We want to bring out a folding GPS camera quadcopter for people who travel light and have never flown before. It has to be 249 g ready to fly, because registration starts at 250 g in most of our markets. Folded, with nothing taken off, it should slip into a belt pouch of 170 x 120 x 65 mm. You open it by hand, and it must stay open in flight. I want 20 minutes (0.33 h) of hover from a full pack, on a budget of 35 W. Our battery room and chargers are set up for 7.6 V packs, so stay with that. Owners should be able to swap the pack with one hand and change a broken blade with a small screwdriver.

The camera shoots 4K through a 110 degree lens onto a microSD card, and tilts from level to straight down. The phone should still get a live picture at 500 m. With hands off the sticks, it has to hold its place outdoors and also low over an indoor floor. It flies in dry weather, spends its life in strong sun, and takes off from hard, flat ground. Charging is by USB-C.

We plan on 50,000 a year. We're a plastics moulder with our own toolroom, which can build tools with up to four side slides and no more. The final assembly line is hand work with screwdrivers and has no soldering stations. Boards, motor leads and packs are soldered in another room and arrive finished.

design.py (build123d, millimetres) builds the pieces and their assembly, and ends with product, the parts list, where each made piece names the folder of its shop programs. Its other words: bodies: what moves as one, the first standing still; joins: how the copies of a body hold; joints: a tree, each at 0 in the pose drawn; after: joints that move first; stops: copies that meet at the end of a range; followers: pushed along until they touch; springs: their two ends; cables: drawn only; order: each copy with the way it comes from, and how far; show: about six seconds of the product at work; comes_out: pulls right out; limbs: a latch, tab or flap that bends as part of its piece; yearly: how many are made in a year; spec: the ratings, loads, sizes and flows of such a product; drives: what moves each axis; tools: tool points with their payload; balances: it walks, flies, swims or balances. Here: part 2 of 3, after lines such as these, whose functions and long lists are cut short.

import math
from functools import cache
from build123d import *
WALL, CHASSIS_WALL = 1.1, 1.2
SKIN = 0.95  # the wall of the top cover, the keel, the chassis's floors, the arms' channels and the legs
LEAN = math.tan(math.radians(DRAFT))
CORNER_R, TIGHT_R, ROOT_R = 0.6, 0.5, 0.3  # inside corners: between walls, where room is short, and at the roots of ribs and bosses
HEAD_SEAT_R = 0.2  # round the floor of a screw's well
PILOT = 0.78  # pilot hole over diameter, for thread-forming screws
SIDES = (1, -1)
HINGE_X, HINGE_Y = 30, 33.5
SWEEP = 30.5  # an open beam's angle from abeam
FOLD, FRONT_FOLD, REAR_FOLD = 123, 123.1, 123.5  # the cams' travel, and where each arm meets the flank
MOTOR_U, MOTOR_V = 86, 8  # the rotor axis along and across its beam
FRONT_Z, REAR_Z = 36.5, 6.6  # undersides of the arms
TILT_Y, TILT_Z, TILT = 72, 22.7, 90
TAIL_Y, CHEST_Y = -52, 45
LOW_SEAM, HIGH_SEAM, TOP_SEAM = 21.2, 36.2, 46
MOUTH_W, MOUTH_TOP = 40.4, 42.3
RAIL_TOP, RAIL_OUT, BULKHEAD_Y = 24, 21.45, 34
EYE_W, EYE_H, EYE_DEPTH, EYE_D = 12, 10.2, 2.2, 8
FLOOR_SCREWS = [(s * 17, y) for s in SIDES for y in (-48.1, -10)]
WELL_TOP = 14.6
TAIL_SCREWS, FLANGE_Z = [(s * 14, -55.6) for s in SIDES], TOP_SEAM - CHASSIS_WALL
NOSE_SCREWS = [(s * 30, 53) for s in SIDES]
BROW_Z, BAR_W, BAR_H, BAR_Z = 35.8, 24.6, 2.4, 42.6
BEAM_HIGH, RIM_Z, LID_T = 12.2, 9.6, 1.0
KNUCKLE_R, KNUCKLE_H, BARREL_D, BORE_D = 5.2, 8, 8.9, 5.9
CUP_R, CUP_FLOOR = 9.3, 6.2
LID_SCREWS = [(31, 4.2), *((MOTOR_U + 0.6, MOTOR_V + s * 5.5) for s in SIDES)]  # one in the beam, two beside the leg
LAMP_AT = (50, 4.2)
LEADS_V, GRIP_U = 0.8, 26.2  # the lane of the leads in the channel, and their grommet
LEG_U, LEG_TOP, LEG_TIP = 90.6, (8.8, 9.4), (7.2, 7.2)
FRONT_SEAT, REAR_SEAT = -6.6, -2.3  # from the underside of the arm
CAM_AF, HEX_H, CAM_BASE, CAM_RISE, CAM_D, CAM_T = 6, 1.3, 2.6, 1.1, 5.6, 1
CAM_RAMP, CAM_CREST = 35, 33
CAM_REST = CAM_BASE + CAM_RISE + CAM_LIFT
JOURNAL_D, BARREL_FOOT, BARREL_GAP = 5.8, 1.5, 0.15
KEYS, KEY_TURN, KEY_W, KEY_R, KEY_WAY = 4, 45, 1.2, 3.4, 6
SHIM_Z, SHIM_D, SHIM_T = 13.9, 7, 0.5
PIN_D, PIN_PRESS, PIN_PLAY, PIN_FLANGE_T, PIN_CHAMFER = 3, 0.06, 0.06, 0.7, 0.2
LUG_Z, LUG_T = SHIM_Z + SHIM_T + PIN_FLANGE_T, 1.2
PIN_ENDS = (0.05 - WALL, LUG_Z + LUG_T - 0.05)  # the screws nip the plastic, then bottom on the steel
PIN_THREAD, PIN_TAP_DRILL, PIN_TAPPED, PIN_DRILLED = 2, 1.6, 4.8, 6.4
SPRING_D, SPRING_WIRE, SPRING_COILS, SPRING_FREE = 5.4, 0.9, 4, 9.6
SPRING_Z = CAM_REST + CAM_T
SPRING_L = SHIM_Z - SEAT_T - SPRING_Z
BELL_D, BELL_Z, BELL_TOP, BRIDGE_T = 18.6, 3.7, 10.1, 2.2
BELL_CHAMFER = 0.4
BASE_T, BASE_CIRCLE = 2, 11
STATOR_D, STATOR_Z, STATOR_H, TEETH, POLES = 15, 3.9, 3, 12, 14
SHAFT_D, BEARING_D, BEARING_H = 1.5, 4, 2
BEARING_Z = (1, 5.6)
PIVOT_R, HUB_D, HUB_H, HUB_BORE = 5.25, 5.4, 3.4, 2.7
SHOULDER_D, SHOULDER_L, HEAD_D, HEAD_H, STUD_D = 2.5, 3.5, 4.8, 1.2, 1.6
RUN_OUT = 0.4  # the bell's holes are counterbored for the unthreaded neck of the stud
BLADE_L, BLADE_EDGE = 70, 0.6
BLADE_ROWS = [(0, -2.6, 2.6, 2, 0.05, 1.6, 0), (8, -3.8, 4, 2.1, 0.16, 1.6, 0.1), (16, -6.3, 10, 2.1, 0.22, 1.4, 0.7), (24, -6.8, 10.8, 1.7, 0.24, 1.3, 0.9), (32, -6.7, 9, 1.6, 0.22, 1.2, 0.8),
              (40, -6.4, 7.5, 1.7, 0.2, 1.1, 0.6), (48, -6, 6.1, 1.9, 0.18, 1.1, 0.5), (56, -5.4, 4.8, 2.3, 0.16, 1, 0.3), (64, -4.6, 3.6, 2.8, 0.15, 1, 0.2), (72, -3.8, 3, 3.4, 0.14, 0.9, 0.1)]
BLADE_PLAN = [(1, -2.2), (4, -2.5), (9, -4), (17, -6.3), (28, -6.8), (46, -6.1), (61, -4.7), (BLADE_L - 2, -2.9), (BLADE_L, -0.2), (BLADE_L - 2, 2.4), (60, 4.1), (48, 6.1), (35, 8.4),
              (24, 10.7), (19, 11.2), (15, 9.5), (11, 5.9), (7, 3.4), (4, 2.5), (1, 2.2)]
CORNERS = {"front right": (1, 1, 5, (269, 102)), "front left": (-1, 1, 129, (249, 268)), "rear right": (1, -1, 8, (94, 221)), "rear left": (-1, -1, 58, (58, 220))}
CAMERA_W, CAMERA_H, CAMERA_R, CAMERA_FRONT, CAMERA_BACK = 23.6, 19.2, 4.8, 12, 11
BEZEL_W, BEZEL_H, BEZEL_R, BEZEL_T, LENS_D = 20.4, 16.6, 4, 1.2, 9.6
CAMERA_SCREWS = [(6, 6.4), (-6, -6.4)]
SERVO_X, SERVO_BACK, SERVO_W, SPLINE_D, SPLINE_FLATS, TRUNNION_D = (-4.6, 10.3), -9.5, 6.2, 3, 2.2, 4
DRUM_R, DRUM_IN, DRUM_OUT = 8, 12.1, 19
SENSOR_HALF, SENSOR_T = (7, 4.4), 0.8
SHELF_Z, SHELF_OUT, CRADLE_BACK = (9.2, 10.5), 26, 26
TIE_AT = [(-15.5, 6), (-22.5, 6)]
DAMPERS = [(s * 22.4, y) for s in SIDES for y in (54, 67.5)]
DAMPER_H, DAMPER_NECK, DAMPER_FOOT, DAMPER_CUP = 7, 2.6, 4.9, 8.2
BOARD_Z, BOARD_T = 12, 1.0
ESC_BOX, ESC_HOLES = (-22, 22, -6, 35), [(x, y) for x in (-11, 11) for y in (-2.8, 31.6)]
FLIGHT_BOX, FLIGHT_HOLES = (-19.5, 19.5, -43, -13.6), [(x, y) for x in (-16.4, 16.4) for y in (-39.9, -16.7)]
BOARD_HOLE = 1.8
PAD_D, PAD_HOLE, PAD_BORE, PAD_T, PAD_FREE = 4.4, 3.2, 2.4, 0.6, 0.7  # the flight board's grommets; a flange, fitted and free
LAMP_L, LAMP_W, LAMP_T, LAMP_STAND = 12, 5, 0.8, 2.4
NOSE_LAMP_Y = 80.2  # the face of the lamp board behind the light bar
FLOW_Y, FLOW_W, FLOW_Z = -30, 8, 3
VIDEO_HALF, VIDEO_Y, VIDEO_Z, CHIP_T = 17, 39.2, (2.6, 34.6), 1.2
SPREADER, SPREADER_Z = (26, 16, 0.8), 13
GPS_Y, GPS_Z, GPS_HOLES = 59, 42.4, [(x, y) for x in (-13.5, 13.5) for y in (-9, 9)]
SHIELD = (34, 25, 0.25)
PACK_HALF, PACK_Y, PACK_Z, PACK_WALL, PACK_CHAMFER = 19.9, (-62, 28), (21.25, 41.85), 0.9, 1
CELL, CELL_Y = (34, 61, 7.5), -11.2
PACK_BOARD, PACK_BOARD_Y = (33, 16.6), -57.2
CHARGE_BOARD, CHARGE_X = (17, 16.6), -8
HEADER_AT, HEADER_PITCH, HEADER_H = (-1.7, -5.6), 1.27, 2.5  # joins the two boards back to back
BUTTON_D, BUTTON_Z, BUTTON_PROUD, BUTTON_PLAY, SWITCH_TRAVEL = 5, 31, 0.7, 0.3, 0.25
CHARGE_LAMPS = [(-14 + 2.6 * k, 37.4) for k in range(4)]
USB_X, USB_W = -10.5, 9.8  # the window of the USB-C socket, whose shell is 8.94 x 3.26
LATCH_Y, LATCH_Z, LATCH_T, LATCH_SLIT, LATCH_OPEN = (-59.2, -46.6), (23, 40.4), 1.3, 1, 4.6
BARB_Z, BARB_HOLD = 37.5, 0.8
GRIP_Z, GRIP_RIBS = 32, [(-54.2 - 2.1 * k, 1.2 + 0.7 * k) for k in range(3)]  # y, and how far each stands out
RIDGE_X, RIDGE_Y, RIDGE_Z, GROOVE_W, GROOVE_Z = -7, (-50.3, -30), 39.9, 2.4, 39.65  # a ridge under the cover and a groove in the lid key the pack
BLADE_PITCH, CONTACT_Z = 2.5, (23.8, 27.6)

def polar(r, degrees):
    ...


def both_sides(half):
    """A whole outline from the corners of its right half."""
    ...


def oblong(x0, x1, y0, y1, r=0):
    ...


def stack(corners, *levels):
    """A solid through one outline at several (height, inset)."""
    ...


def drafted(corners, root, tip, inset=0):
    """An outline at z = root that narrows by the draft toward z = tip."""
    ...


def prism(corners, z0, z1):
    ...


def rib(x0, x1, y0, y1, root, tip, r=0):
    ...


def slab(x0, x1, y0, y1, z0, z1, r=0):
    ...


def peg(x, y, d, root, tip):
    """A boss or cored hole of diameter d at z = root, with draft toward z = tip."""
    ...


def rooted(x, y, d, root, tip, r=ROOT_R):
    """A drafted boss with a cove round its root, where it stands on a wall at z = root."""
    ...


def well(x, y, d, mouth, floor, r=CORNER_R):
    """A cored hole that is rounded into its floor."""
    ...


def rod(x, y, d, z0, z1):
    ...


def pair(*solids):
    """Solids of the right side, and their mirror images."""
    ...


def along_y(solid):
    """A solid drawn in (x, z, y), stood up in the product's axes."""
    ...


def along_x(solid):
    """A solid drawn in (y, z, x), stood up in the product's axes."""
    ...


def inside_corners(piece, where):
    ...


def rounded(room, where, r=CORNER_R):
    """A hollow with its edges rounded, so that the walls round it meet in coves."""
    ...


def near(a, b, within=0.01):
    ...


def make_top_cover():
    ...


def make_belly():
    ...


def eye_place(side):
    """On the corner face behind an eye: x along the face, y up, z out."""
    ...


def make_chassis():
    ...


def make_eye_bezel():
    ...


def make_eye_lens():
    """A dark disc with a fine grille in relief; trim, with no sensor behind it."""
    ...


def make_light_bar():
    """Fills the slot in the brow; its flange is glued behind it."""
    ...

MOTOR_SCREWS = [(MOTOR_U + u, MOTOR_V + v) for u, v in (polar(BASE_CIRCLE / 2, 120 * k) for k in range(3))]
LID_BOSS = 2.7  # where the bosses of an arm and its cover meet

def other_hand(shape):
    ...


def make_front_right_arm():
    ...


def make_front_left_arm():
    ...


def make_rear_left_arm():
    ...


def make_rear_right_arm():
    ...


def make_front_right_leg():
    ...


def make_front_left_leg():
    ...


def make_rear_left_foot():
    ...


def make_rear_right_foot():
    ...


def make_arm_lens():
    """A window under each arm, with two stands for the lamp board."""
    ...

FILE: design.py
@cache
def make_cable_grommet():
    """Grips an arm's leads before they cross the hinge; they are laid in from above."""
    with BuildPart() as grommet:
        with BuildSketch(Plane.YZ.offset(-1.5)):
            with Locations((0, LID_T)):
                RectangleRounded(3.1, 6.6, 0.8, align=(Align.CENTER, Align.MIN))
            with Locations((0, 4.25)):
                SlotOverall(5, 0.85, rotation=90, mode=Mode.SUBTRACT)
            with Locations((0, 7)):
                Rectangle(0.5, 2, mode=Mode.SUBTRACT)
        extrude(amount=3)
    return grommet.part


@cache
def make_lamp_board():
    with BuildPart() as board:
        with BuildSketch():
            RectangleRounded(LAMP_L, LAMP_W, 0.5)
        extrude(amount=LAMP_T)
    return board.part


# Hinge pieces

def cam_lobes(root, way):
    """Two opposite lobes with screw-shaped ramps, standing from z = root."""
    def rib_at(degrees, high):
        spots = [(*polar(r, degrees), z) for r, z in ((1, root - way * 0.3), (4, root - way * 0.3), (4, root + way * high), (1, root + way * high))]
        return Wire.make_polygon(spots)

    steps = 6
    ramp = [(CAM_CREST / 2 + CAM_RAMP * k / steps, CAM_RISE * (1 - k / steps)) for k in range(steps + 1)]
    rows = [*((-a, h) for a, h in reversed(ramp)), *ramp]
    lobe = Solid.make_loft([rib_at(a, h) for a, h in rows], ruled=True) & rod(0, 0, CAM_D - 0.1, root - 2, root + 2)
    return [lobe, lobe.rotate(Axis.Z, 180)]


@cache
def make_fixed_cam():
    """A hexagon for its seat, the journal of the barrel's foot, and the lobes; pressed onto the pin."""
    with BuildPart() as cam:
        with BuildSketch():
            RegularPolygon(CAM_AF / 2, 6, major_radius=False)
        extrude(amount=HEX_H)
        chamfer(cam.edges().group_by(Axis.Z)[0], PIN_CHAMFER)
        add([rod(0, 0, JOURNAL_D, HEX_H, CAM_BASE), *cam_lobes(CAM_BASE, 1)])
        add([rod(0, 0, PIN_D - PIN_PRESS, 0, CAM_BASE), rod(0, 0, PIN_D + 0.1, CAM_BASE, CAM_BASE + CAM_RISE)], mode=Mode.SUBTRACT)
    return cam.part


@cache
def make_sliding_cam():
    with BuildPart() as cam:
        with BuildSketch():
            Circle(CAM_D / 2)
            with PolarLocations(KEY_R / 2, KEYS, KEY_TURN):
                Rectangle(KEY_R + 1, KEY_W)
            Circle(KEY_R, mode=Mode.INTERSECT)
        extrude(amount=CAM_T)
        chamfer([e for e in cam.edges().group_by(Axis.Z)[-1] if math.hypot(e.center().X, e.center().Y) > KEY_R - 0.1], PIN_CHAMFER)
        add(cam_lobes(0, -1))
        add(rod(0, 0, PIN_D + 0.12, -2, 4), mode=Mode.SUBTRACT)
    return cam.part


def ring(outside, bore, z0, z1):
    with BuildPart() as piece:
        with BuildSketch(Plane.XY.offset(z0)):
            Circle(outside / 2)
            Circle(bore / 2, mode=Mode.SUBTRACT)
        extrude(amount=z1 - z0)
    return piece.part


def pin_profile():
    """Half section of the hinge pin as it is headed."""
    (low, high), r, c, under = PIN_ENDS, PIN_D / 2, PIN_CHAMFER, SHIM_Z + SHIM_T
    return [(0, low), (r - c, low), (r, low + c), (r, under), (SHIM_D / 2, under), (SHIM_D / 2, LUG_Z), (r, LUG_Z), (r, high - c), (r - c, high), (0, high)]


@cache
def make_hinge_pin():
    """Its flange takes the spring's push, so that the cartridge holds together by itself; tapped M2 from both ends."""
    low, high = PIN_ENDS
    with BuildPart() as pin:
        add(turned(pin_profile()))
        add([rod(0, 0, PIN_THREAD, low, low + PIN_TAPPED), rod(0, 0, PIN_THREAD, high - PIN_TAPPED, high),
             rod(0, 0, PIN_TAP_DRILL, low, low + PIN_DRILLED), rod(0, 0, PIN_TAP_DRILL, high - PIN_DRILLED, high)], mode=Mode.SUBTRACT)
    return pin.part


def make_hinge_spring():
    return ring(SPRING_D, SPRING_D - 2 * SPRING_WIRE, 0, SPRING_L)


def make_hinge_shim():
    return ring(SHIM_D, 3.2, 0, SHIM_T)  # nylon washer M3


# Motor, a bought 1503 outrunner, drawn in its parts

TUBE_D, TUBE_TOP = 5.2, BEARING_Z[1] + BEARING_H
MAGNET_D = (STATOR_D + 0.4, BELL_D - 1.2)


def make_motor_base():
    """Three tapped lobes and the bearing tube."""
    with BuildPart() as base:
        with BuildSketch() as lobes:
            Circle(3.6)
            with PolarLocations(BASE_CIRCLE / 4, 3):
                SlotCenterToCenter(BASE_CIRCLE / 2, 3.4)
            fillet([v for v in lobes.vertices() if Vector(v).length < 4], 2)
            with PolarLocations(BASE_CIRCLE / 2, 3):
                Circle(0.8, mode=Mode.SUBTRACT)
        extrude(amount=BASE_T)
        add(rod(0, 0, TUBE_D, 0, TUBE_TOP))
        add([rod(0, 0, 3.2, 0, TUBE_TOP), rod(0, 0, BEARING_D, 0, BEARING_Z[0] + BEARING_H), rod(0, 0, BEARING_D, BEARING_Z[1], TUBE_TOP)], mode=Mode.SUBTRACT)
    return base.part


@cache
def make_stator_core():
    with BuildPart() as core:
        with BuildSketch(Plane.XY.offset(STATOR_Z)):
            Circle(STATOR_D / 2)
            Circle(STATOR_D / 2 - 0.5, mode=Mode.SUBTRACT)
            with PolarLocations(STATOR_D / 2, TEETH, 180 / TEETH):
                Rectangle(2, 1, mode=Mode.SUBTRACT)
            with PolarLocations(5, TEETH):
                Rectangle(4.4, 0.9)
            Circle(3.5)
            Circle(TUBE_D / 2, mode=Mode.SUBTRACT)
        extrude(amount=STATOR_H)
    return core.part


def make_windings():
    """Twelve coils and the ring of their cross-overs."""
    with BuildPart() as coils:
        with BuildSketch(Plane.YZ.offset(3.9)):
            with Locations((0, STATOR_Z + STATOR_H / 2)):
                RectangleRounded(1.8, STATOR_H + 1.4, 0.7)
        with BuildSketch(Plane.YZ.offset(6.8)):
            with Locations((0, STATOR_Z + STATOR_H / 2)):
                RectangleRounded(2.9, STATOR_H + 1.6, 1.1)
        coil = loft(mode=Mode.PRIVATE) - slab(3, 8, -0.45, 0.45, STATOR_Z, STATOR_Z + STATOR_H)
        with PolarLocations(0, TEETH):
            add(coil)
        add(ring(9, 7.2, STATOR_Z - 1, STATOR_Z - 0.3))
    return coils.part


def make_bearing_outer():
    """Bearing 1.5 x 4 x 2 without its balls."""
    return ring(BEARING_D, 2.9, 0, BEARING_H)


def make_bearing_inner():
    return ring(2.8, SHAFT_D, 0, BEARING_H)


def make_bell():
    """A rim that sits in the flux ring, and a bridge over the windings; the bridge has the two tapped blade holes."""
    with BuildPart() as bell:
        with BuildSketch(Plane.XY.offset(BELL_TOP - BRIDGE_T)):
            Circle(MAGNET_D[1] / 2)
        extrude(amount=BRIDGE_T)
        with BuildSketch(Plane.XY.offset(BELL_TOP)) as windows:
            Circle(BELL_D / 2 - 1.6)
            Rectangle(BELL_D, 4.8, mode=Mode.SUBTRACT)
            Circle(3.3, mode=Mode.SUBTRACT)
            fillet(windows.vertices(), 0.9)
        extrude(amount=-BRIDGE_T, mode=Mode.SUBTRACT)
        add(rod(0, 0, 2.6, TUBE_TOP, BELL_TOP - BRIDGE_T))
        add([rod(0, 0, SHAFT_D, 0, 12), rod(0, 0, 2.4, BELL_TOP - 0.3, 12), *(rod(s * PIVOT_R, 0, STUD_D, 0, 12) for s in SIDES)], mode=Mode.SUBTRACT)
        add([rod(s * PIVOT_R, 0, STUD_D + 0.1, BELL_TOP - RUN_OUT, BELL_TOP) for s in SIDES], mode=Mode.SUBTRACT)
    return bell.part


def make_flux_ring():
    """The steel band of the bell, which closes the magnets' circuit."""
    with BuildPart() as band:
        add(ring(BELL_D, MAGNET_D[1], BELL_Z, BELL_TOP))
        chamfer(band.edges().group_by(Axis.Z)[-1].sort_by(SortBy.LENGTH)[-1], BELL_CHAMFER)
    return band.part


def make_magnets():
    """Fourteen arc magnets on their film of glue."""
    with BuildPart() as magnets:
        with BuildSketch(Plane.XY.offset(STATOR_Z)):
            Circle(MAGNET_D[1] / 2 - 0.2)
            with PolarLocations(MAGNET_D[0] / 2, POLES):
                Rectangle(3, 0.8, mode=Mode.SUBTRACT)
            Circle(MAGNET_D[0] / 2, mode=Mode.SUBTRACT)
            add(Face(Wire.make_circle(MAGNET_D[1] / 2), [Wire.make_circle(MAGNET_D[1] / 2 - 0.2)]))
        extrude(amount=STATOR_H)
    return magnets.part


def make_motor_shaft():
    """With its pressed collar."""
    with BuildPart() as shaft:
        add([rod(0, 0, SHAFT_D, 0.1, BELL_TOP - 0.1), rod(0, 0, 2.6, 0.3, BEARING_Z[0])])
    return shaft.part


# Blades

def blade_sheet(parting=False):
    """The twisted, cambered aerofoil, a little wider than the blade; with parting, all that lies under its middle."""
    rows = []
    for r, lead, trail, high, slope, thick, camber in BLADE_ROWS:
        def point(w, face):
            arch = 1 - (2 * (w - lead) / (trail - lead) - 1) ** 2
            edge = BLADE_EDGE if r > 0 else thick - 0.2
            return Vector(r, w, high - slope * w + camber * (arch - 0.8) + face * (edge + (thick - edge) * max(arch, -0.3)) / 2)

        spots = (lead - 1.6, (lead + trail) / 2, trail + 1.6)
        upper = [point(w, 0 if parting else 1) for w in spots]
        lower = [Vector(r, w, -9) for w in spots] if parting else [point(w, -1) for w in spots]
        curve = lambda p: Edge.make_bezier(p[0], p[1] * 2 - (p[0] + p[2]) / 2, p[2])
        rows.append(Wire([curve(upper), Edge.make_line(upper[2], lower[2]), curve(lower[::-1]), Edge.make_line(lower[0], upper[0])]))
    return Solid.make_loft(rows)


@cache
def make_clockwise_blade():
    with BuildPart() as blade:
        with BuildSketch():
            with BuildLine():
                Spline(*BLADE_PLAN)
                Line(BLADE_PLAN[-1], BLADE_PLAN[0])
            make_face()
        extrude(amount=8, both=True)
        add(blade_sheet(), mode=Mode.INTERSECT)
        Cylinder(HUB_D / 2, HUB_H, align=(Align.CENTER, Align.CENTER, Align.MIN))
        Hole(HUB_BORE / 2)
    return blade.part


def make_anticlockwise_blade():
    return other_hand(make_clockwise_blade())

RECESS = (2.2, 0.5, 0.7)  # span, width and depth of the blade screw's cross


def cross(span, width):
    a, b = span / 2, width / 2
    return [(a, -b), (a, b), (b, b), (b, a), (-b, a), (-b, b), (-a, b), (-a, -b), (-b, -b), (-b, -a), (b, -a), (b, -b)]


BLADE_SCREW = [(0, -BRIDGE_T), (STUD_D / 2 - 0.2, -BRIDGE_T), (STUD_D / 2, 0.2 - BRIDGE_T), (STUD_D / 2, 0), (SHOULDER_D / 2, 0), (SHOULDER_D / 2, SHOULDER_L),
               (HEAD_D / 2, SHOULDER_L), (HEAD_D / 2, SHOULDER_L + HEAD_H - 0.25), (HEAD_D / 2 - 0.3, SHOULDER_L + HEAD_H), (0, SHOULDER_L + HEAD_H)]


def turned(profile, recess=None):
    """A round piece from its half section (r, z), with a cross recess (span, width, depth) in its top."""
    with BuildPart() as piece:
        with BuildSketch(Plane.XZ):
            Polygon(*profile, align=None)
        revolve(axis=Axis.Z)
        if recess:
            with BuildSketch(Plane.XY.offset(profile[-1][1])):
                Polygon(*cross(*recess[:2]), align=None)
            extrude(amount=-recess[2], mode=Mode.SUBTRACT)
    return piece.part


@cache
def make_blade_screw():
    return turned(BLADE_SCREW, RECESS)


def make_tapping_screw(d, length):
    head, high = 0.95 * d, 0.83 * d
    return turned([(0, -length), (0.1 * d, -length), (d / 2, 0.8 * d - length), (d / 2, 0), (head, 0), (head, 0.48 * d), (0.66 * d, high), (0, high)], (d, 0.25 * d, 0.5 * d))


def make_hinge_screw():
    return turned([(0, -4), (0.75, -4), (1, -3.76), (1, 0), (2, 0), (2, 0.72), (1.2, 1.6), (0, 1.6)], (2, 0.5, 1))  # ISO 7045 M2 x 4


PAD_SHOULDER = BOARD_T + 2 * PAD_T


def make_pad_screw():
    """Its shoulder bottoms on the post, so that the grommet is squeezed by a set amount."""
    tip = -PAD_SHOULDER - 4
    return turned([(0, tip), (0.15, tip), (0.7, tip + 1.1), (0.7, -PAD_SHOULDER), (PAD_BORE / 2, -PAD_SHOULDER), (PAD_BORE / 2, 0), (2.1, 0), (2.1, 0.6), (1.8, 0.9), (0, 0.9)], (1.8, 0.45, 0.6))


def make_motor_screw():
    return turned([(0, -3), (0.6, -3), (0.8, -2.8), (0.8, 0), (1.6, 0), (1.6, 0.58), (1, 1.3), (0, 1.3)], (1.6, 0.4, 0.8))  # ISO 7045 M1.6 x 3


# Camera, from the tilt axis; its shells part at y = 0

CAMERA_PLAN = oblong(-CAMERA_W / 2, CAMERA_W / 2, -CAMERA_H / 2, CAMERA_H / 2, CAMERA_R)
BEZEL_PLAN = oblong(-BEZEL_W / 2, BEZEL_W / 2, -BEZEL_H / 2, BEZEL_H / 2, BEZEL_R)
BEZEL_Y = CAMERA_FRONT - BEZEL_T
SENSOR_Y = SERVO_W / 2 + 0.1


def axle_holes():
    """For the servo's spline on the right, and the trunnion on the left."""
    return [along_x(rod(0, 0, SPLINE_D + 0.8, 10, 14)), along_x(rod(0, 0, TRUNNION_D + 0.2, -14, -10))]


@cache
def make_camera_front():
    back = BEZEL_Y - 1.2
    with BuildPart() as shell:
        add(along_y(stack(CAMERA_PLAN, (0, 0), (CAMERA_FRONT - 0.9, 0.15), (CAMERA_FRONT - 0.3, 0.4))))
        add([along_y(drafted(CAMERA_PLAN, -1, back, WALL)), along_y(stack(BEZEL_PLAN, (BEZEL_Y, -0.05), (CAMERA_FRONT, -0.05)))], mode=Mode.SUBTRACT)
        # Screw bosses, tied to the wall
        add([along_y(s) for x, z in CAMERA_SCREWS for s in (peg(x, z, 3.3, back + 0.5, 0), rib(x - 1, x + 1, z, z * 1.42, back + 0.5, 0))])
        # Two stepped ribs seat the sensor board square, and keep its horizon level
        wide, high = SENSOR_HALF
        seat = rib(LENS_D / 2 + 0.6, wide - 0.3, -high - 1.2, high + 1.2, back + 0.5, SENSOR_Y) - slab(0, wide, -high - 0.02, high + 0.02, 0, SENSOR_Y + SENSOR_T)
        add(pair(along_y(seat)))
        add([along_y(rod(0, 0, LENS_D + 0.1, back - 1, CAMERA_FRONT)), *axle_holes(), *(along_y(peg(x, z, 1.4 * PILOT + 0.03, 0, 6)) for x, z in CAMERA_SCREWS)], mode=Mode.SUBTRACT)
    return shell.part


def camera_back_body(wall=0.0):
    """Its back is rounded about the tilt axis, so that it turns under the nose."""
    sides = along_y(drafted(CAMERA_PLAN, wall, wall - CAMERA_BACK, wall))
    return sides & along_x(rod(0, 0, 2 * (CAMERA_BACK + 1.2 - wall), -20, 20))


def camera_lead_notch():
    """Open at the rim, so that the leads are laid in with their plugs on."""
    return along_y(stack(oblong(0.8, 6.8, -CAMERA_H, -CAMERA_H / 2 + 2.4), (0.1, 0), (-3, 0.05), (-4, 0.7)))


@cache
def make_camera_back():
    x0, x1 = SERVO_X
    with BuildPart() as shell:
        add(camera_back_body())
        add(rounded(camera_back_body(WALL), lambda p: p.Y < -3), mode=Mode.SUBTRACT)
        # The servo's seat and two screw wells
        inside = [rib(x0 - 1.15, x0 - 0.05, -2, 2, -11, -6.6), *(rib(0, 3, s * (SERVO_W / 2 + 0.02), s * (SERVO_W / 2 + 1.2), -11, -3) for s in SIDES)]
        inside += [slab(-1, 8, -1, 1, -11, SERVO_BACK), *(peg(x, z, 5.2, -11, 0) for x, z in CAMERA_SCREWS)]
        add([along_y(s) & camera_back_body(WALL / 2) & slab(-20, 20, -20, 0, -20, 20) for s in inside])
        holes = [s for x, z in CAMERA_SCREWS for s in (well(x, z, 3.2, -12, -WALL, HEAD_SEAT_R), rod(x, z, 1.6, -2, 1))]
        add([*axle_holes(), camera_lead_notch(), *(along_y(s) for s in holes)], mode=Mode.SUBTRACT)
    return shell.part


@cache
def make_camera_bezel():
    with BuildPart() as bezel:
        with BuildSketch(Plane.XZ.offset(-BEZEL_Y)):
            RectangleRounded(BEZEL_W, BEZEL_H, BEZEL_R)
            RectangleRounded(BEZEL_W - 2.1, BEZEL_H - 2.1, BEZEL_R - 1.05, mode=Mode.SUBTRACT)
        extrude(amount=-BEZEL_T)
    return bezel.part


def make_camera_glass():
    with BuildPart() as glass:
        with BuildSketch(Plane.XZ.offset(-BEZEL_Y)):
            RectangleRounded(BEZEL_W - 2.2, BEZEL_H - 2.2, BEZEL_R - 1.1)
        extrude(amount=-0.7)
    return glass.part


def make_camera_module():
    """Sensor board with the socket of its 20-way MIPI lead on a tab, holder and M7 lens."""
    (wide, high), front = SENSOR_HALF, SENSOR_Y + SENSOR_T
    with BuildPart() as module:
        add([along_y(s) for s in (slab(-wide, wide, -high, high, SENSOR_Y, front), slab(-4, 5, -7.4, -high, SENSOR_Y, front),
                                  slab(-3.8, 4.8, -7.1, -4.7, SENSOR_Y - 1.2, SENSOR_Y), slab(-4.2, 4.2, -4.2, 4.2, front, 6.6, 0.6))])
        face = BEZEL_Y - 0.1
        add(along_y(turned([(0, 6.6), (3.5, 6.6), (3.5, 8.4), (LENS_D / 2, 8.4), (LENS_D / 2, face), (3.6, face), (2.4, face - 0.8), (1.2, face - 0.5), (0, face - 0.4)]).solid()))
    return module.part


def make_servo_case():
    with BuildPart() as case:
        add(along_x(slab(SERVO_BACK, SERVO_W / 2, -SERVO_W / 2, SERVO_W / 2, *SERVO_X, 0.4)))
        add(along_x(rod(0, 0, SPLINE_D + 0.1, SERVO_X[1] - 3, SERVO_X[1])), mode=Mode.SUBTRACT)
    return case.part


def spline(more=0.0):
    """The servo's output, with two flats."""
    return along_x(rod(0, 0, SPLINE_D + more, DRUM_IN, DRUM_IN + 2.9) & slab(-3, 3, -(SPLINE_FLATS + more) / 2, (SPLINE_FLATS + more) / 2, 0, 20))


def make_servo_output():
    with BuildPart() as output:
        add([along_x(rod(0, 0, SPLINE_D, SERVO_X[1] - 3, DRUM_IN)), spline()])
    return output.part


DRUM_PLAN = [(-DRUM_R, -DRUM_R, DRUM_R - 0.1), (DRUM_R, -DRUM_R, DRUM_R - 0.1), (DRUM_R, SHELF_Z[1] - 0.3, DRUM_R - 0.1), (-DRUM_R, SHELF_Z[1] - 0.3, 0.6)]


def damper_holes():
    return [rod(x, y - TILT_Y, DAMPER_FOOT + 0.1, SHELF_Z[0] - 0.1, 20) for x, y in DAMPERS[:2]]


def cradle_half():
    """The right half: a drum beside the camera, a side plate, and a shelf for two dampers."""
    with BuildPart() as half:
        add(along_x(stack(DRUM_PLAN, (DRUM_IN, 0), (DRUM_OUT - 0.8, 0.07), (DRUM_OUT - 0.2, 0.35), (DRUM_OUT, 0.9))))
        add(along_x(prism([(-CRADLE_BACK, 3.2, 2), (-7, 2), (-7, SHELF_Z[1] - 0.4), (-CRADLE_BACK, SHELF_Z[1] - 0.4)], DRUM_IN, DRUM_IN + WALL)))
        shelf = along_x(drafted(oblong(-CRADLE_BACK - 0.02, -0.2, SHELF_Z[0] - 0.1, 20), DRUM_IN, SHELF_OUT)) & slab(0, 30, -30, 10, 0, SHELF_Z[1])
        add(shelf.cut(*damper_holes()))
        add(along_x(drafted(DRUM_PLAN, DRUM_IN - 1, DRUM_OUT - WALL, WALL + 0.2)), mode=Mode.SUBTRACT)
        add(along_x(peg(0, 0, 5.6, DRUM_OUT - 0.5, DRUM_IN)))
        for face in (DRUM_OUT - WALL, DRUM_IN + WALL):
            fillet(inside_corners(half, lambda p: near(p.X, face)), CORNER_R)
    return half.part


@cache
def make_right_cradle():
    with BuildPart() as half:
        add(cradle_half())
        add([along_x(rooted(y, z, 3.6, DRUM_IN, 0, CORNER_R)) for y, z in TIE_AT])
        add([spline(-0.05), along_x(peg(0, 0, 2, DRUM_IN, DRUM_OUT - WALL)), *(along_x(peg(y, z, 1.4 * PILOT + 0.03, 0, 6)) for y, z in TIE_AT)], mode=Mode.SUBTRACT)
    return half.part


@cache
def make_left_cradle():
    with BuildPart() as half:
        add(cradle_half())
        add([along_x(rod(0, 0, TRUNNION_D, DRUM_IN - 2.6, DRUM_IN)), *(along_x(rooted(y, z, 5.4, DRUM_IN, 0)) for y, z in TIE_AT)])
        holes = [s for y, z in TIE_AT for s in (well(y, z, 3.3, DRUM_IN + WALL, WALL, HEAD_SEAT_R), rod(y, z, 1.6, -1, 2))]
        add([along_x(s) for s in (*holes, peg(0, 0, 2, DRUM_IN - 2.6, DRUM_OUT - WALL))], mode=Mode.SUBTRACT)
        mirror(about=Plane.YZ, mode=Mode.REPLACE)
    return half.part


@cache
def make_damper():
    """A hollow ball of 30 Shore A silicone, open below, from the cradle's shelf; its tail pulls it into its cup. Four carry the camera at 27 Hz sideways, 60 Hz upright."""
    under, over, foot, neck, bore = SHELF_Z[0] - SHELF_Z[1], DAMPER_H + CHASSIS_WALL, DAMPER_FOOT / 2, DAMPER_NECK / 2, 1.9
    with BuildPart() as damper:
        with BuildSketch(Plane.XZ):
            with BuildLine():
                Polyline((bore, 0.8), (bore, under - 0.8), (foot + 0.1, under - 0.8), (foot + 0.6, under - 0.3), (foot + 0.6, under), (foot, under), (foot, 0), (2.8, 0), (2.8, 0.4), (2.5, 0.7))
                ThreePointArc((2.5, 0.7), (3.35, 3.3), (neck, DAMPER_H - 0.5))
                Polyline((neck, DAMPER_H - 0.5), (2.1, DAMPER_H - 0.5), (2.1, DAMPER_H), (neck, DAMPER_H), (neck, over), (1.85, over), (1.85, over + 0.4), (0.7, over + 1.6), (0.6, over + 5), (0, over + 5),
                         (0, DAMPER_H - 0.9), (0.9, DAMPER_H - 0.9))
                ThreePointArc((0.9, DAMPER_H - 0.9), (2.8, 3.3), (bore, 0.8))
            make_face()
        revolve(axis=Axis.Z)
    return damper.part


# Boards and modules

def board_shape(box, holes, hole=BOARD_HOLE, thick=BOARD_T, radius=1.5):
    x0, x1, y0, y1 = box
    with BuildPart() as board:
        with BuildSketch():
            with Locations(((x0 + x1) / 2, (y0 + y1) / 2)):
                RectangleRounded(x1 - x0, y1 - y0, radius)
            if holes:
                with Locations(*holes):
                    Circle(hole / 2, mode=Mode.SUBTRACT)
        extrude(amount=thick)
    return board.part


@cache
def make_speed_controller():
    return board_shape(ESC_BOX, ESC_HOLES)


@cache
def make_flight_board():
    return board_shape(FLIGHT_BOX, FLIGHT_HOLES, PAD_HOLE)


@cache
def make_pack_board():
    return board_shape((-PACK_BOARD[0] / 2, PACK_BOARD[0] / 2, -PACK_BOARD[1] / 2, PACK_BOARD[1] / 2), [], radius=0.5)


@cache
def make_charge_board():
    return board_shape((-CHARGE_BOARD[0] / 2, CHARGE_BOARD[0] / 2, -CHARGE_BOARD[1] / 2, CHARGE_BOARD[1] / 2), [], radius=0.5)


def make_board_header():
    """Its spacer, without the ends of the six pins."""
    with BuildPart() as header:
        Box(2 * HEADER_PITCH, HEADER_H, 3 * HEADER_PITCH, align=(Align.CENTER, Align.MIN, Align.CENTER))
    return header.part


def make_board_pad():
    """From the underside of the board."""
    with BuildPart() as pad:
        add([ring(PAD_D, PAD_BORE, -PAD_FREE, 0), ring(PAD_HOLE, PAD_BORE, 0, BOARD_T), ring(PAD_D, PAD_BORE, BOARD_T, BOARD_T + PAD_FREE)])
    return pad.part


def make_flow_camera():
    with BuildPart() as flow:
        add([rod(0, 0, 5, -0.9, 0), slab(-FLOW_W / 2, FLOW_W / 2, -FLOW_W / 2, FLOW_W / 2, 0, 3.2, 0.5), slab(-6, 6, -7, 7, 3.2, 4, 1), slab(-3, 3, -3, 3, 4, 4.8)])
    return flow.part


def make_video_board():
    """Encoder, memory, 5 GHz radio and the sockets of camera and servo toward the nose; card socket and the other sockets behind."""
    z0, z1 = VIDEO_Z
    front = VIDEO_Y + BOARD_T
    with BuildPart() as board:
        add(slab(-VIDEO_HALF, VIDEO_HALF, VIDEO_Y, front, z0, z1))
        add([slab(x0, x1, front, front + CHIP_T, a, b) for x0, x1, a, b in ((-11, 0, 7, 18), (2, 11, 6, 13), (2, 11, 14, 19.5))])
        add([slab(-7, 7, VIDEO_Y - 1.9, VIDEO_Y, z0, z0 + 14), slab(-14, -8, VIDEO_Y - 2.4, VIDEO_Y, 16.4, 19.2)])
        add([slab(-6.3, 2.3, front, front + 1.6, 22.4, 25), slab(3, 8, front, front + 2.4, 22.3, 25.1)])
        add(pair(slab(10, 12.6, VIDEO_Y - 1.8, VIDEO_Y, 23, 25.6)))
        add(slab(-5.6, 5.6, VIDEO_Y - 1.5, VIDEO_Y - 0.4, z0, z0 + 13.5), mode=Mode.SUBTRACT)  # microSD, 11 x 1
    return board.part


def plate(size, holes=()):
    with BuildPart() as sheet:
        with BuildSketch():
            RectangleRounded(size[0], size[1], 1.5)
            if holes:
                with Locations(*holes):
                    Circle(BOARD_HOLE / 2, mode=Mode.SUBTRACT)
        extrude(amount=size[2])
    return sheet.part


@cache
def make_heat_spreader():
    return plate(SPREADER)


@cache
def make_gps_shield():
    return plate(SHIELD, GPS_HOLES)


def make_gps_board():
    with BuildPart() as board:
        add(plate((32, 23, 0.8), GPS_HOLES))
        add([slab(-15.5, -10, -5, 5, 0.8, 2.8), slab(11, 15.5, -4, 4, 0.8, 3.4)])
    return board.part


def make_gps_patch():
    with BuildPart() as patch:
        add([slab(-9, 9, -9, 9, 0.8, 4.8, 1.5), rod(0, 1.5, 2, 4.8, 5.3)])  # 18 x 18 ceramic patch
    return patch.part


def make_antenna():
    with BuildPart() as antenna:
        add([rod(0, 0, 2.6, 0, 24), rod(0, 0, 1, 24, 27)])
    return antenna.part


CONTACTS = [(k - 1.5) * BLADE_PITCH for k in range(4)]
PLUG_HALF, PLUG_TOP, PLUG_Y, SOCKET_Y, SOCKET_Z = 7, 29.4, 31, 21, 22.75


def make_battery_plug():
    """Four pointed blades, standing on the speed controller."""
    root, tip = PACK_Y[1] + 0.2, PACK_Y[1] - 5
    with BuildPart() as plug:
        add(slab(-PLUG_HALF, PLUG_HALF, root, BULKHEAD_Y - 0.3, BOARD_Z + BOARD_T, PLUG_TOP, 0.4))
        add([prism([(x - 0.3, root), (x - 0.3, tip + 0.8), (x - 0.1, tip), (x + 0.1, tip), (x + 0.3, tip + 0.8), (x + 0.3, root)], *CONTACT_Z) for x in CONTACTS])
    return plug.part


def make_battery_socket():
    """Its slots open in funnels."""
    face, low, high = PACK_Y[1] - PACK_WALL - 0.25, CONTACT_Z[0] - 0.4, CONTACT_Z[1] + 0.6
    with BuildPart() as socket:
        add(slab(-PLUG_HALF, PLUG_HALF, SOCKET_Y, face, SOCKET_Z, PLUG_TOP))
        add([prism([(x - 0.9, face), (x - 0.33, face - 1), (x - 0.33, PACK_Y[1] - 5.4), (x + 0.33, PACK_Y[1] - 5.4), (x + 0.33, face - 1), (x + 0.9, face)], low, high) for x in CONTACTS], mode=Mode.SUBTRACT)
    return socket.part


# Battery pack

PACK_PLAN = both_sides([(PACK_HALF, PACK_Y[0], 1.6), (PACK_HALF, PACK_Y[1], 2.5)])
PACK_RIM = PACK_Z[1] - PACK_WALL
PACK_BOARD_Z = PACK_Z[0] + PACK_WALL + PACK_BOARD[1] / 2
CHARGE_BOARD_Y = PACK_BOARD_Y + BOARD_T + HEADER_H
SWITCH_H = 1.9


def pack_rear_holes():
    """For the button and the four charge lamps."""
    return [along_y(rod(x, z, d, PACK_Y[0] - 1, PACK_Y[0] + 2)) for x, z, d in ((0, BUTTON_Z, BUTTON_D + 0.3), *((x, z, 1.2) for x, z in CHARGE_LAMPS))]


def usb_window():
    return slab(USB_X - USB_W / 2, USB_X + USB_W / 2, CHARGE_BOARD_Y + BOARD_T - 0.2, CHARGE_BOARD_Y + BOARD_T + 3.6, PACK_Z[0], PACK_Z[0] + PACK_WALL, 1.2)


def contact_window():
    return along_y(slab(-5.2, 5.2, CONTACT_Z[0] - 0.5, CONTACT_Z[1] + 0.7, PACK_Y[1] - 2, PACK_Y[1] + 1, 0.5))


def pack_body(wall=0.0):
    """The case's skin, chamfered round its foot so that it finds the mouth; or with wall the room in it."""
    low, chamfer_size = PACK_Z[0] + wall, PACK_CHAMFER - 0.55 * wall
    inset = wall + (PACK_RIM - low - chamfer_size) * LEAN
    return stack(PACK_PLAN, (low, inset + chamfer_size), (low + chamfer_size, inset), (PACK_RIM, wall))


def latch_slits():
    """They free the right latch at its sides and its top."""
    (y0, y1), (root, top), spread = LATCH_Y, LATCH_Z, (PACK_RIM - LATCH_Z[0]) * LEAN
    slits = [along_x(prism([(y, root, 0.4), (y + LATCH_SLIT, root, 0.4), (y + LATCH_SLIT + spread, PACK_RIM), (y - spread, PACK_RIM)], PACK_HALF - 2, PACK_HALF + 1)) for y in (y0 - LATCH_SLIT, y1)]
    return [*slits, slab(PACK_HALF - 2, PACK_HALF + 4, y0 - 0.5, y1 + 0.5, top, PACK_RIM)]


def groove(wall=0.0):
    """The lid's groove for the cover's ridge, or with wall the trough round it."""
    half = GROOVE_W / 2 + wall
    return slab(RIDGE_X - half, RIDGE_X + half, RIDGE_Y[0] - 0.7 - wall, PACK_Y[1] + 20, GROOVE_Z - wall, PACK_Z[1] + 1)


def board_forks(z0, z1, grip, back):
    """Slotted blocks at both edges of the pack board; the left one takes the charge board too."""
    edge = PACK_BOARD[0] / 2
    return [slab(s * (edge - grip), s * (edge + back), PACK_BOARD_Y - 1.1, last + BOARD_T + 1.1, z0, z1).cut(*board_slots()) for s, last in zip(SIDES, (PACK_BOARD_Y, CHARGE_BOARD_Y))]


def board_slots():
    edge, floor = PACK_BOARD[0] / 2 + 0.1, PACK_Z[0] + PACK_WALL
    return [slab(-edge, edge, y - 0.05, y + BOARD_T + 0.05, floor, floor + PACK_BOARD[1] + 0.05) for y in (PACK_BOARD_Y, CHARGE_BOARD_Y)]


@cache
def make_pack_case():
    floor, (root, top), catch, tip = PACK_Z[0] + PACK_WALL, LATCH_Z, TAIL_Y + CHASSIS_WALL + 0.25, MOUTH_W / 2 + BARB_HOLD
    fork_top = floor + 2.4
    with BuildPart() as case:
        add(pack_body())
        add(pack_body(PACK_WALL), mode=Mode.SUBTRACT)
        # The latches: a thicker tongue, a barb that catches behind the jamb of the mouth, and ribs for the finger
        tongue = (slab(0, PACK_HALF, *LATCH_Y, floor - 0.5, top) & pack_body(PACK_WALL / 2)) - pack_body(PACK_WALL).translate((PACK_WALL - LATCH_T, 0, 0))
        barb = prism([(PACK_HALF - 0.5, catch), (tip, catch), (tip, catch + 0.8), (PACK_HALF - 0.1, LATCH_Y[1] - 0.3), (PACK_HALF - 0.5, LATCH_Y[1] - 0.3)], BARB_Z, top)
        add(pair(tongue, barb, *(rib(PACK_HALF - 0.7, PACK_HALF + out, y - 0.6, y + 0.6, top, GRIP_Z, 0.4) for y, out in GRIP_RIBS)))
        add(pair(*latch_slits()), mode=Mode.SUBTRACT)
        # Forks for the boards, with a lead-in; a pad under the socket, ribs beside it, and a wall between it and the cells
        add([rib(-PLUG_HALF - 1.2, PLUG_HALF + 1.2, SOCKET_Y - 1.3, SOCKET_Y, floor - 0.5, PLUG_TOP + 0.4), slab(-PLUG_HALF - 0.5, PLUG_HALF + 0.5, SOCKET_Y - 0.5, PACK_Y[1] - 0.8, floor - 0.2, SOCKET_Z)])
        funnels = [stack(oblong(box.min.X, box.max.X, box.min.Y, box.max.Y), (fork_top - 0.5, 0), (fork_top, -0.5)) for box in (slot.bounding_box() for slot in board_slots())]
        add([fork.cut(*funnels) for fork in board_forks(floor - 0.5, fork_top, 0.9, 1.1)])
        add(pair(slab(PLUG_HALF + 0.05, PLUG_HALF + 1.1, SOCKET_Y - 0.5, PACK_Y[1] - 0.7, floor - 0.2, floor + 2.6)))
        add([*pack_rear_holes(), usb_window(), contact_window(), groove(PACK_WALL + 0.05) & slab(-20, 20, 20, 40, 0, 50)], mode=Mode.SUBTRACT)
    return case.part


@cache
def make_pack_lid():
    top, stubs, edge = PACK_Z[1], PACK_RIM - 3.2, CHARGE_X + CHARGE_BOARD[0] / 2
    with BuildPart() as lid:
        add(stack(PACK_PLAN, (PACK_RIM, 0), (top - 0.6, 0), (top, 0.6)))
        add(groove(PACK_WALL) & prism(PACK_PLAN, 0, PACK_RIM))
        add(groove(), mode=Mode.SUBTRACT)
        # Lips that locate it in the case; stubs that hold the boards down, against the push of a USB plug, and stop the latches
        add(pair(*(slab(PACK_HALF - PACK_WALL - 1.1, PACK_HALF - PACK_WALL - 0.1, y, y + 12, PACK_RIM - 1.2, PACK_RIM) for y in (-38, 10))))
        add([*board_forks(stubs, PACK_RIM, 1.5, 0.7), slab(edge - 1.3, edge, CHARGE_BOARD_Y - 1.1, CHARGE_BOARD_Y + BOARD_T + 1.1, stubs, PACK_RIM).cut(*board_slots())])
    return lid.part


BUTTON_L = PACK_BOARD_Y - SWITCH_H - BUTTON_PLAY - (PACK_Y[0] - BUTTON_PROUD)
BUTTON_FLANGE = BUTTON_PROUD + PACK_WALL + 0.15


@cache
def make_power_button():
    """From its face toward the switch; the flange keeps it in."""
    r, flange = BUTTON_D / 2, BUTTON_FLANGE
    return turned([(0, 0), (r - 0.3, 0), (r, 0.3), (r, flange), (r + 0.8, flange), (r + 0.8, flange + 1), (1.2, flange + 1), (1, BUTTON_L), (0, BUTTON_L)])


def make_switch_body():
    with BuildPart() as body:
        add(slab(-2.1, 2.1, -1.4, 1.4, 0, SWITCH_H - 0.5))
        add(rod(0, 0, 1.7, 0.4, SWITCH_H), mode=Mode.SUBTRACT)
    return body.part


def make_switch_plunger():
    return turned([(0, 0.4 + SWITCH_TRAVEL), (0.8, 0.4 + SWITCH_TRAVEL), (0.8, SWITCH_H), (0, SWITCH_H)])


def make_thermistor():
    """A bead on the upper cell."""
    return turned([(0, 0), (0.9, 0), (1.1, 0.5), (1.1, 1.4), (0.6, 2.2), (0, 2.2)])


def make_cell():
    with BuildPart() as cell:
        with BuildSketch(Plane.XZ):
            RectangleRounded(CELL[0], CELL[2], 1.6, align=(Align.CENTER, Align.MIN))
        extrude(amount=CELL[1] / 2, both=True)
    return cell.part


# Places

class Corner:
    """One arm with its hinge, motor and blades."""

    def __init__(self, name):
        self.name = name
        self.side, self.end, self.screw, self.blades = CORNERS[name]
        self.hand = self.side * self.end  # +1 where the rotor turns anticlockwise, and the arm folds clockwise
        self.z, self.seat = (FRONT_Z, FRONT_SEAT) if self.end > 0 else (REAR_Z, REAR_SEAT)
        self.heading = self.end * SWEEP if self.side > 0 else 180 - self.end * SWEEP
        self.arm = Location((self.side * HINGE_X, self.end * HINGE_Y, self.z), self.heading)
        self.stator = self.at(MOTOR_U, MOTOR_V, CUP_FLOOR)
        self.rotor = Location(self.stator.position, self.screw)
        self.pivots = [self.rotor * Pos(s * PIVOT_R, 0, BELL_TOP) for s in SIDES]
        self.blade_places = [Location(p.position + (0, 0, 0.05), heading) for p, heading in zip(self.pivots, self.blades)]

    def at(self, u, v, z):
        return self.arm * Pos(u, self.hand * v, z)

    def hinge(self, z):
        """On the hinge's axis, from the seat of its fixed cam."""
        return self.at(0, 0, self.seat + z)

    def point(self, u, v, z):
        return self.at(u, v, z).position


ARMS = FR, FL, RR, RL = [Corner(name) for name in CORNERS]
UP = Rot(X=180)  # a screw that is driven from below
CAMERA = Pos(0, TILT_Y, TILT_Z)
PACK_BOARD_AT = Plane((0, PACK_BOARD_Y + BOARD_T, PACK_BOARD_Z), x_dir=(1, 0, 0), z_dir=(0, -1, 0)).location
CHARGE_BOARD_AT = Plane((CHARGE_X, CHARGE_BOARD_Y, PACK_BOARD_Z), x_dir=(-1, 0, 0), z_dir=(0, 1, 0)).location
SWITCH_AT = PACK_BOARD_AT * Pos(0, BUTTON_Z - PACK_BOARD_Z, BOARD_T)
ESC_AT = Pos(Z=BOARD_Z + BOARD_T) * Rot(Y=180)  # sockets up, transistors down over the vents
THERMISTOR_AT = Pos(-3, CELL_Y - CELL[1] / 2 + 5, PACK_Z[0] + PACK_WALL + 2 * CELL[2])
NOSE_LAMP_AT = Plane((0, NOSE_LAMP_Y - LAMP_T, BAR_Z), x_dir=(-1, 0, 0), z_dir=(0, 1, 0)).location
GPS_AT = Pos(0, GPS_Y, GPS_Z + SHIELD[2])
ANTENNA_AT = (LEG_U + 0.4, MOTOR_V, SKIN - FRONT_Z)

if __name__ == "__main__":
    small, board_screw, medium = make_tapping_screw(1.4, 4), make_tapping_screw(1.4, 5), make_tapping_screw(1.7, 6)
    hinge_screw, pad_screw = make_hinge_screw(), make_pad_screw()
    base, windings, bell, band, magnets, shaft = make_motor_base(), make_windings(), make_bell(), make_flux_ring(), make_magnets(), make_motor_shaft()
    outer, inner, motor_screw = make_bearing_outer(), make_bearing_inner(), make_motor_screw()
    spring, shim, pad, cell, antenna = make_hinge_spring(), make_hinge_shim(), make_board_pad(), make_cell(), make_antenna()
    anticlockwise, grommet = make_anticlockwise_blade(), make_cable_grommet()
    assembly = Compound(children=[
        Location() * make_belly(),  # Belly-1
        Location() * make_chassis(),  # Chassis-1
        Location() * make_top_cover(),  # Top cover-1
        *[eye_place(s) * make_eye_bezel() for s in SIDES],  # Eye bezel
        *[eye_place(s) * Pos(Z=EYE_DEPTH - 1.2) * make_eye_lens() for s in SIDES],  # Eye lens
        Location() * make_light_bar(),  # Light bar-1
        FR.arm * make_front_right_arm(),  # Front right arm-1
        FL.arm * make_front_left_arm(),  # Front left arm-1
        RR.arm * make_rear_right_arm(),  # Rear right arm-1
        RL.arm * make_rear_left_arm(),  # Rear left arm-1
        FR.arm * make_front_right_leg(),  # Front right leg-1
        FL.arm * make_front_left_leg(),  # Front left leg-1
        RR.arm * make_rear_right_foot(),  # Rear right foot-1
        RL.arm * make_rear_left_foot(),  # Rear left foot-1
        *[a.at(*LAMP_AT, LID_T) * make_arm_lens() for a in ARMS],  # Arm lens
        *[a.at(*LAMP_AT, LID_T + LAMP_STAND + LAMP_T) * UP * make_lamp_board() for a in ARMS],  # Lamp board
        NOSE_LAMP_AT * make_lamp_board(),  # Lamp board-5
        *[a.at(GRIP_U, LEADS_V, 0) * grommet for a in ARMS],  # Cable grommet
        *[a.at(*ANTENNA_AT) * antenna for a in (FR, FL)],  # Antenna
        *[a.hinge(0) * Rot(Z=-a.hand * FOLD / 2) * make_fixed_cam() for a in ARMS],  # Fixed cam

        *[a.hinge(CAM_REST) * make_sliding_cam() for a in ARMS],  # Sliding cam
        *[a.hinge(SPRING_Z) * spring for a in ARMS],  # Hinge spring
        *[a.hinge(0) * make_hinge_pin() for a in ARMS],  # Hinge pin
        *[a.hinge(SHIM_Z) * shim for a in ARMS],  # Hinge shim
        *[a.hinge(-WALL) * UP * hinge_screw for a in ARMS],  # Hinge screw
        *[a.hinge(LUG_Z + LUG_T) * hinge_screw for a in (FR, FL)],  # Hinge screw
        *[a.stator * base for a in ARMS],  # Motor base
        *[a.stator * make_stator_core() for a in ARMS],  # Stator core
        *[a.stator * windings for a in ARMS],  # Windings
        *[a.stator * Pos(Z=z) * outer for a in ARMS for z in BEARING_Z],  # Bearing outer ring
        *[a.rotor * Pos(Z=z) * inner for a in ARMS for z in BEARING_Z],  # Bearing inner ring
        *[a.rotor * bell for a in ARMS],  # Motor bell
        *[a.rotor * band for a in ARMS],  # Flux ring
        *[a.rotor * magnets for a in ARMS],  # Magnets
        *[a.rotor * shaft for a in ARMS],  # Motor shaft
        *[a.at(u, v, CUP_FLOOR - WALL) * UP * motor_screw for a in ARMS for u, v in MOTOR_SCREWS],  # Motor screw
        *[p * anticlockwise for a in (FR, RL) for p in a.blade_places],  # Anticlockwise blade
        *[p * make_clockwise_blade() for a in (FL, RR) for p in a.blade_places],  # Clockwise blade
        *[p * make_blade_screw() for a in ARMS for p in a.pivots],  # Blade screw
        CAMERA * make_camera_front(),  # Camera front-1
        CAMERA * make_camera_back(),  # Camera back-1
        CAMERA * make_camera_bezel(),  # Camera bezel-1
        CAMERA * make_camera_glass(),  # Camera glass-1
        CAMERA * make_camera_module(),  # Camera module-1
        CAMERA * make_servo_case(),  # Servo case-1
        CAMERA * make_servo_output(),  # Servo output-1
        CAMERA * make_right_cradle(),  # Right cradle-1
        CAMERA * make_left_cradle(),  # Left cradle-1
        *[Pos(x, y, TILT_Z + SHELF_Z[1]) * make_damper() for x, y in DAMPERS],  # Damper
        ESC_AT * make_speed_controller(),  # Speed controller-1
        Location() * make_battery_plug(),  # Battery plug-1
        Pos(Z=BOARD_Z) * make_flight_board(),  # Flight board-1
        *[Pos(x, y, BOARD_Z) * pad for x, y in FLIGHT_HOLES],  # Board pad
        Pos(0, FLOW_Y, FLOW_Z) * make_flow_camera(),  # Flow camera-1
        Location() * make_video_board(),  # Video board-1
        Pos(0, VIDEO_Y + BOARD_T + CHIP_T, SPREADER_Z) * Rot(X=-90) * make_heat_spreader(),  # Heat spreader-1
        Pos(0, GPS_Y, GPS_Z) * make_gps_shield(),  # GPS shield-1
        GPS_AT * make_gps_board(),  # GPS board-1
        GPS_AT * make_gps_patch(),  # GPS patch-1
        Location() * make_pack_case(),  # Pack case-1
        Location() * make_pack_lid(),  # Pack lid-1
        *[Pos(0, CELL_Y, PACK_Z[0] + PACK_WALL + k * CELL[2]) * cell for k in (0, 1)],  # Cell
        THERMISTOR_AT * make_thermistor(),  # Thermistor-1
        PACK_BOARD_AT * make_pack_board(),  # Pack board-1
        CHARGE_BOARD_AT * make_charge_board(),  # Charge board-1
        Pos(HEADER_AT[0], PACK_BOARD_Y + BOARD_T, PACK_BOARD_Z + HEADER_AT[1]) * make_board_header(),  # Board header-1
        SWITCH_AT * make_switch_body(),  # Switch body-1
        SWITCH_AT * make_switch_plunger(),  # Switch plunger-1
        Pos(0, PACK_Y[0] - BUTTON_PROUD, BUTTON_Z) * Rot(X=-90) * make_power_button(),  # Power button-1
        Location() * make_battery_socket(),  # Battery socket-1
        *[a.at(u, v, LID_BOSS - WALL) * UP * small for a in ARMS for u, v in LID_SCREWS],  # Small screw
        *[CAMERA * Pos(x, -WALL, z) * Rot(X=90) * small for x, z in CAMERA_SCREWS],  # Small screw
        *[CAMERA * Pos(-WALL, y, z) * Rot(Y=-90) * small for y, z in TIE_AT],  # Small screw
        *[Pos(x, y, BOARD_Z + BOARD_T) * board_screw for x, y in ESC_HOLES],  # Board screw
        *[Pos(x, y, BOARD_Z + BOARD_T + PAD_T) * pad_screw for x, y in FLIGHT_HOLES],  # Pad screw
        *[GPS_AT * Pos(x, y, 0.8) * small for x, y in GPS_HOLES],  # Small screw
        *[Pos(x, y, FLANGE_Z) * UP * small for x, y in TAIL_SCREWS],  # Small screw
        *[Pos(x, y, WELL_TOP - WALL) * UP * medium for x, y in FLOOR_SCREWS],  # Shell screw
        *[Pos(x, y, HIGH_SEAM) * UP * medium for x, y in NOSE_SCREWS],  # Shell screw
    ])

# Cables

# Pads and plugs of the boards, which the cables end on
ARM_SOCKET_X, ARM_SOCKET_Y, ARM_PITCH, ARM_MOUTH_X = 18.1, {1: 20, -1: 6.4}, 1.5, 14.7  # on the speed controller: five ways, phase and lamp leads in turn
NOSE_SOCKET = (-17.5, 31.3)
LAMP_PADS = [(-3.4, -1.1), (-3.4, 1.1)]  # plus, minus; plus goes to pin 2 of an arm's socket, or pin 1 of the nose's
ESC_LINK_X, VIDEO_LINK_X, GPS_LINK_X, WHIP_AT = -0.5, -9.9, 9.4, (11.6, -41.4)
GPS_LINK_BACK = 0.9  # the mouth of the GPS socket, behind the board's edge: JST SUR, 0.8 pitch, unlike the JST SH of the other links
CELL_PADS, OUT_PADS = [(2.6, -5.6), (2, 5.9)], [(14, -4.8), (14.4, 4.6)]
TAP_PAD, THERMISTOR_PADS = (-0.9, 0.6), [(-3.6, 6.7), (-1.9, 6.7)]  # on the charge board, from the middle of the pack board
HEADER_PINS = [(HEADER_AT[0] + u * HEADER_PITCH, HEADER_AT[1] + v * HEADER_PITCH) for v in (1, 0, -1) for u in (-0.5, 0.5)]
HEADER_NETS = ("FUSED", "TAP", "GND", "GND", "SDA", "SCL")
BOARD_TOP = BOARD_Z + BOARD_T
DIP = 0.45  # of an arm's leads, under the roof of its root
LANE_X, LOOP_Z = 22.25, 19.3  # where the leads run between rail and flank, and the top of the loop that lets their plug be handled


def cable(d, colour, *runs):
    """A cable through runs (body, points); it heads from the point before to the point after."""
    spots = [(body, Vector(p)) for body, points in runs for p in points]
    legs = [Vector(), *((b - a).normalized() for (_, a), (_, b) in zip(spots, spots[1:])), Vector()]
    return {"d": d, "finish": colour, "through": [[body, list(p), list((legs[k] + legs[k + 1]).normalized())] for k, (body, p) in enumerate(spots)]}


def ribbon(cores, d, *runs):
    """Cores side by side along x: plus, minus, then signals."""
    colours = ["red rubber", "black rubber", *["grey rubber"] * (cores - 2)]
    return [cable(d, colour, *((body, [Vector(p) + ((k - (cores - 1) / 2) * 1.25 * d, 0, 0) for p in points]) for body, points in runs)) for k, colour in enumerate(colours)]


def arm_cables(a):
    """Three phases, two lamp leads, and in front the antenna's coax, one above the other along the channel and round the barrel."""
    def beam(start, z):
        wrap = [(*polar(BARREL_D / 2 + 0.55, degrees), z - DIP) for degrees in (-55, -90)]
        return f"{a.name} arm", [a.point(*p) for p in (*start, (31, LEADS_V, z), (22, LEADS_V, z), (12, 1, z - DIP), (7.5, -1.5, z - DIP), *wrap)]

    def inside(way, level, z):
        s, z, y = a.side, a.z + z - DIP, ARM_SOCKET_Y[a.end] + a.end * (2 - way) * ARM_PITCH
        entry = [(s * 27.4, a.end * 27.3, z), (s * 24.4, a.end * 25.6, z)]
        plug = BOARD_TOP + 1
        loop = [(s * 17, y, LOOP_Z), (s * 12.6, y, LOOP_Z), (s * 10, y, (LOOP_Z + plug) / 2), (s * 12.6, y, plug), (s * ARM_MOUTH_X, y, plug)]
        if a.end > 0:
            down = [(s * 22.4, 23.6 - 0.2 * level, z - 0.9 + 0.15 * level), (s * LANE_X, 22.8 - 1.2 * level, z - 4.5 + 0.3 * level), (s * LANE_X, y, 26), (s * LANE_X, y, 21), (s * 20.8, y, LOOP_Z - 0.2)]
            return "frame", [*entry, *down, *loop]
        high = 15.8 + 0.85 * level
        return "frame", [*entry, (s * 22.1, -22.6, z + 0.4), (s * 21.7, -17, (z + high) / 2), (s * 21.7, -10, high), (s * 21.7, y - 3.5, high), (s * 20, y - 0.5, (high + LOOP_Z) / 2), *loop]

    phases = [cable(0.8, "black rubber", beam([(82.4, v + 0.9, 8.8), (79, v, 7.3), (74.5, v - 1.8, 6.4), (69, 1, z), (62, LEADS_V, z), (46, LEADS_V, z)], z), inside(2 * k, 2 + k, z))
              for k, (v, z) in enumerate(((4.3, 4.55), (5.2, 5.4), (6.1, 6.25)))]
    lamp_top = LID_T + LAMP_STAND + LAMP_T + 0.25
    lamps = [cable(0.5, "black rubber", beam([(LAMP_AT[0] + u, LAMP_AT[1] + v, lamp_top), (42.5, LAMP_AT[1] + v - 0.3, lamp_top), (36, 1.2, z + 0.2)], z), inside(3 - 2 * k, k, z))
             for k, ((u, v), z) in enumerate(zip(LAMP_PADS, (3, 3.7)))]
    if a.end < 0:
        return phases + lamps
    u, v, foot = ANTENNA_AT
    z, s = 2.2, a.side
    start = [(u, v, foot + 27), (u - 0.2, v, -2.6), (87.6, v, 2.1), (79, v, 2.4), (72, 3.4, 2.4), (66, LEADS_V, z), (46, LEADS_V, z)]
    tail = [(s * 27.4, 27.3, a.z + z - DIP), (s * 24.4, 25.6, a.z + z - DIP), (s * LANE_X, 25, a.z - 0.6), (s * LANE_X, 26.4, 30.6), (s * 21.8, 32, 25.2), (s * 20.4, 35.8, 24.4), (s * 17, 37.6, 24.3), (s * 12.6, 38, 24.3)]
    return [*phases, *lamps, cable(0.8, "black rubber", beam(start, z), ("frame", tail))]
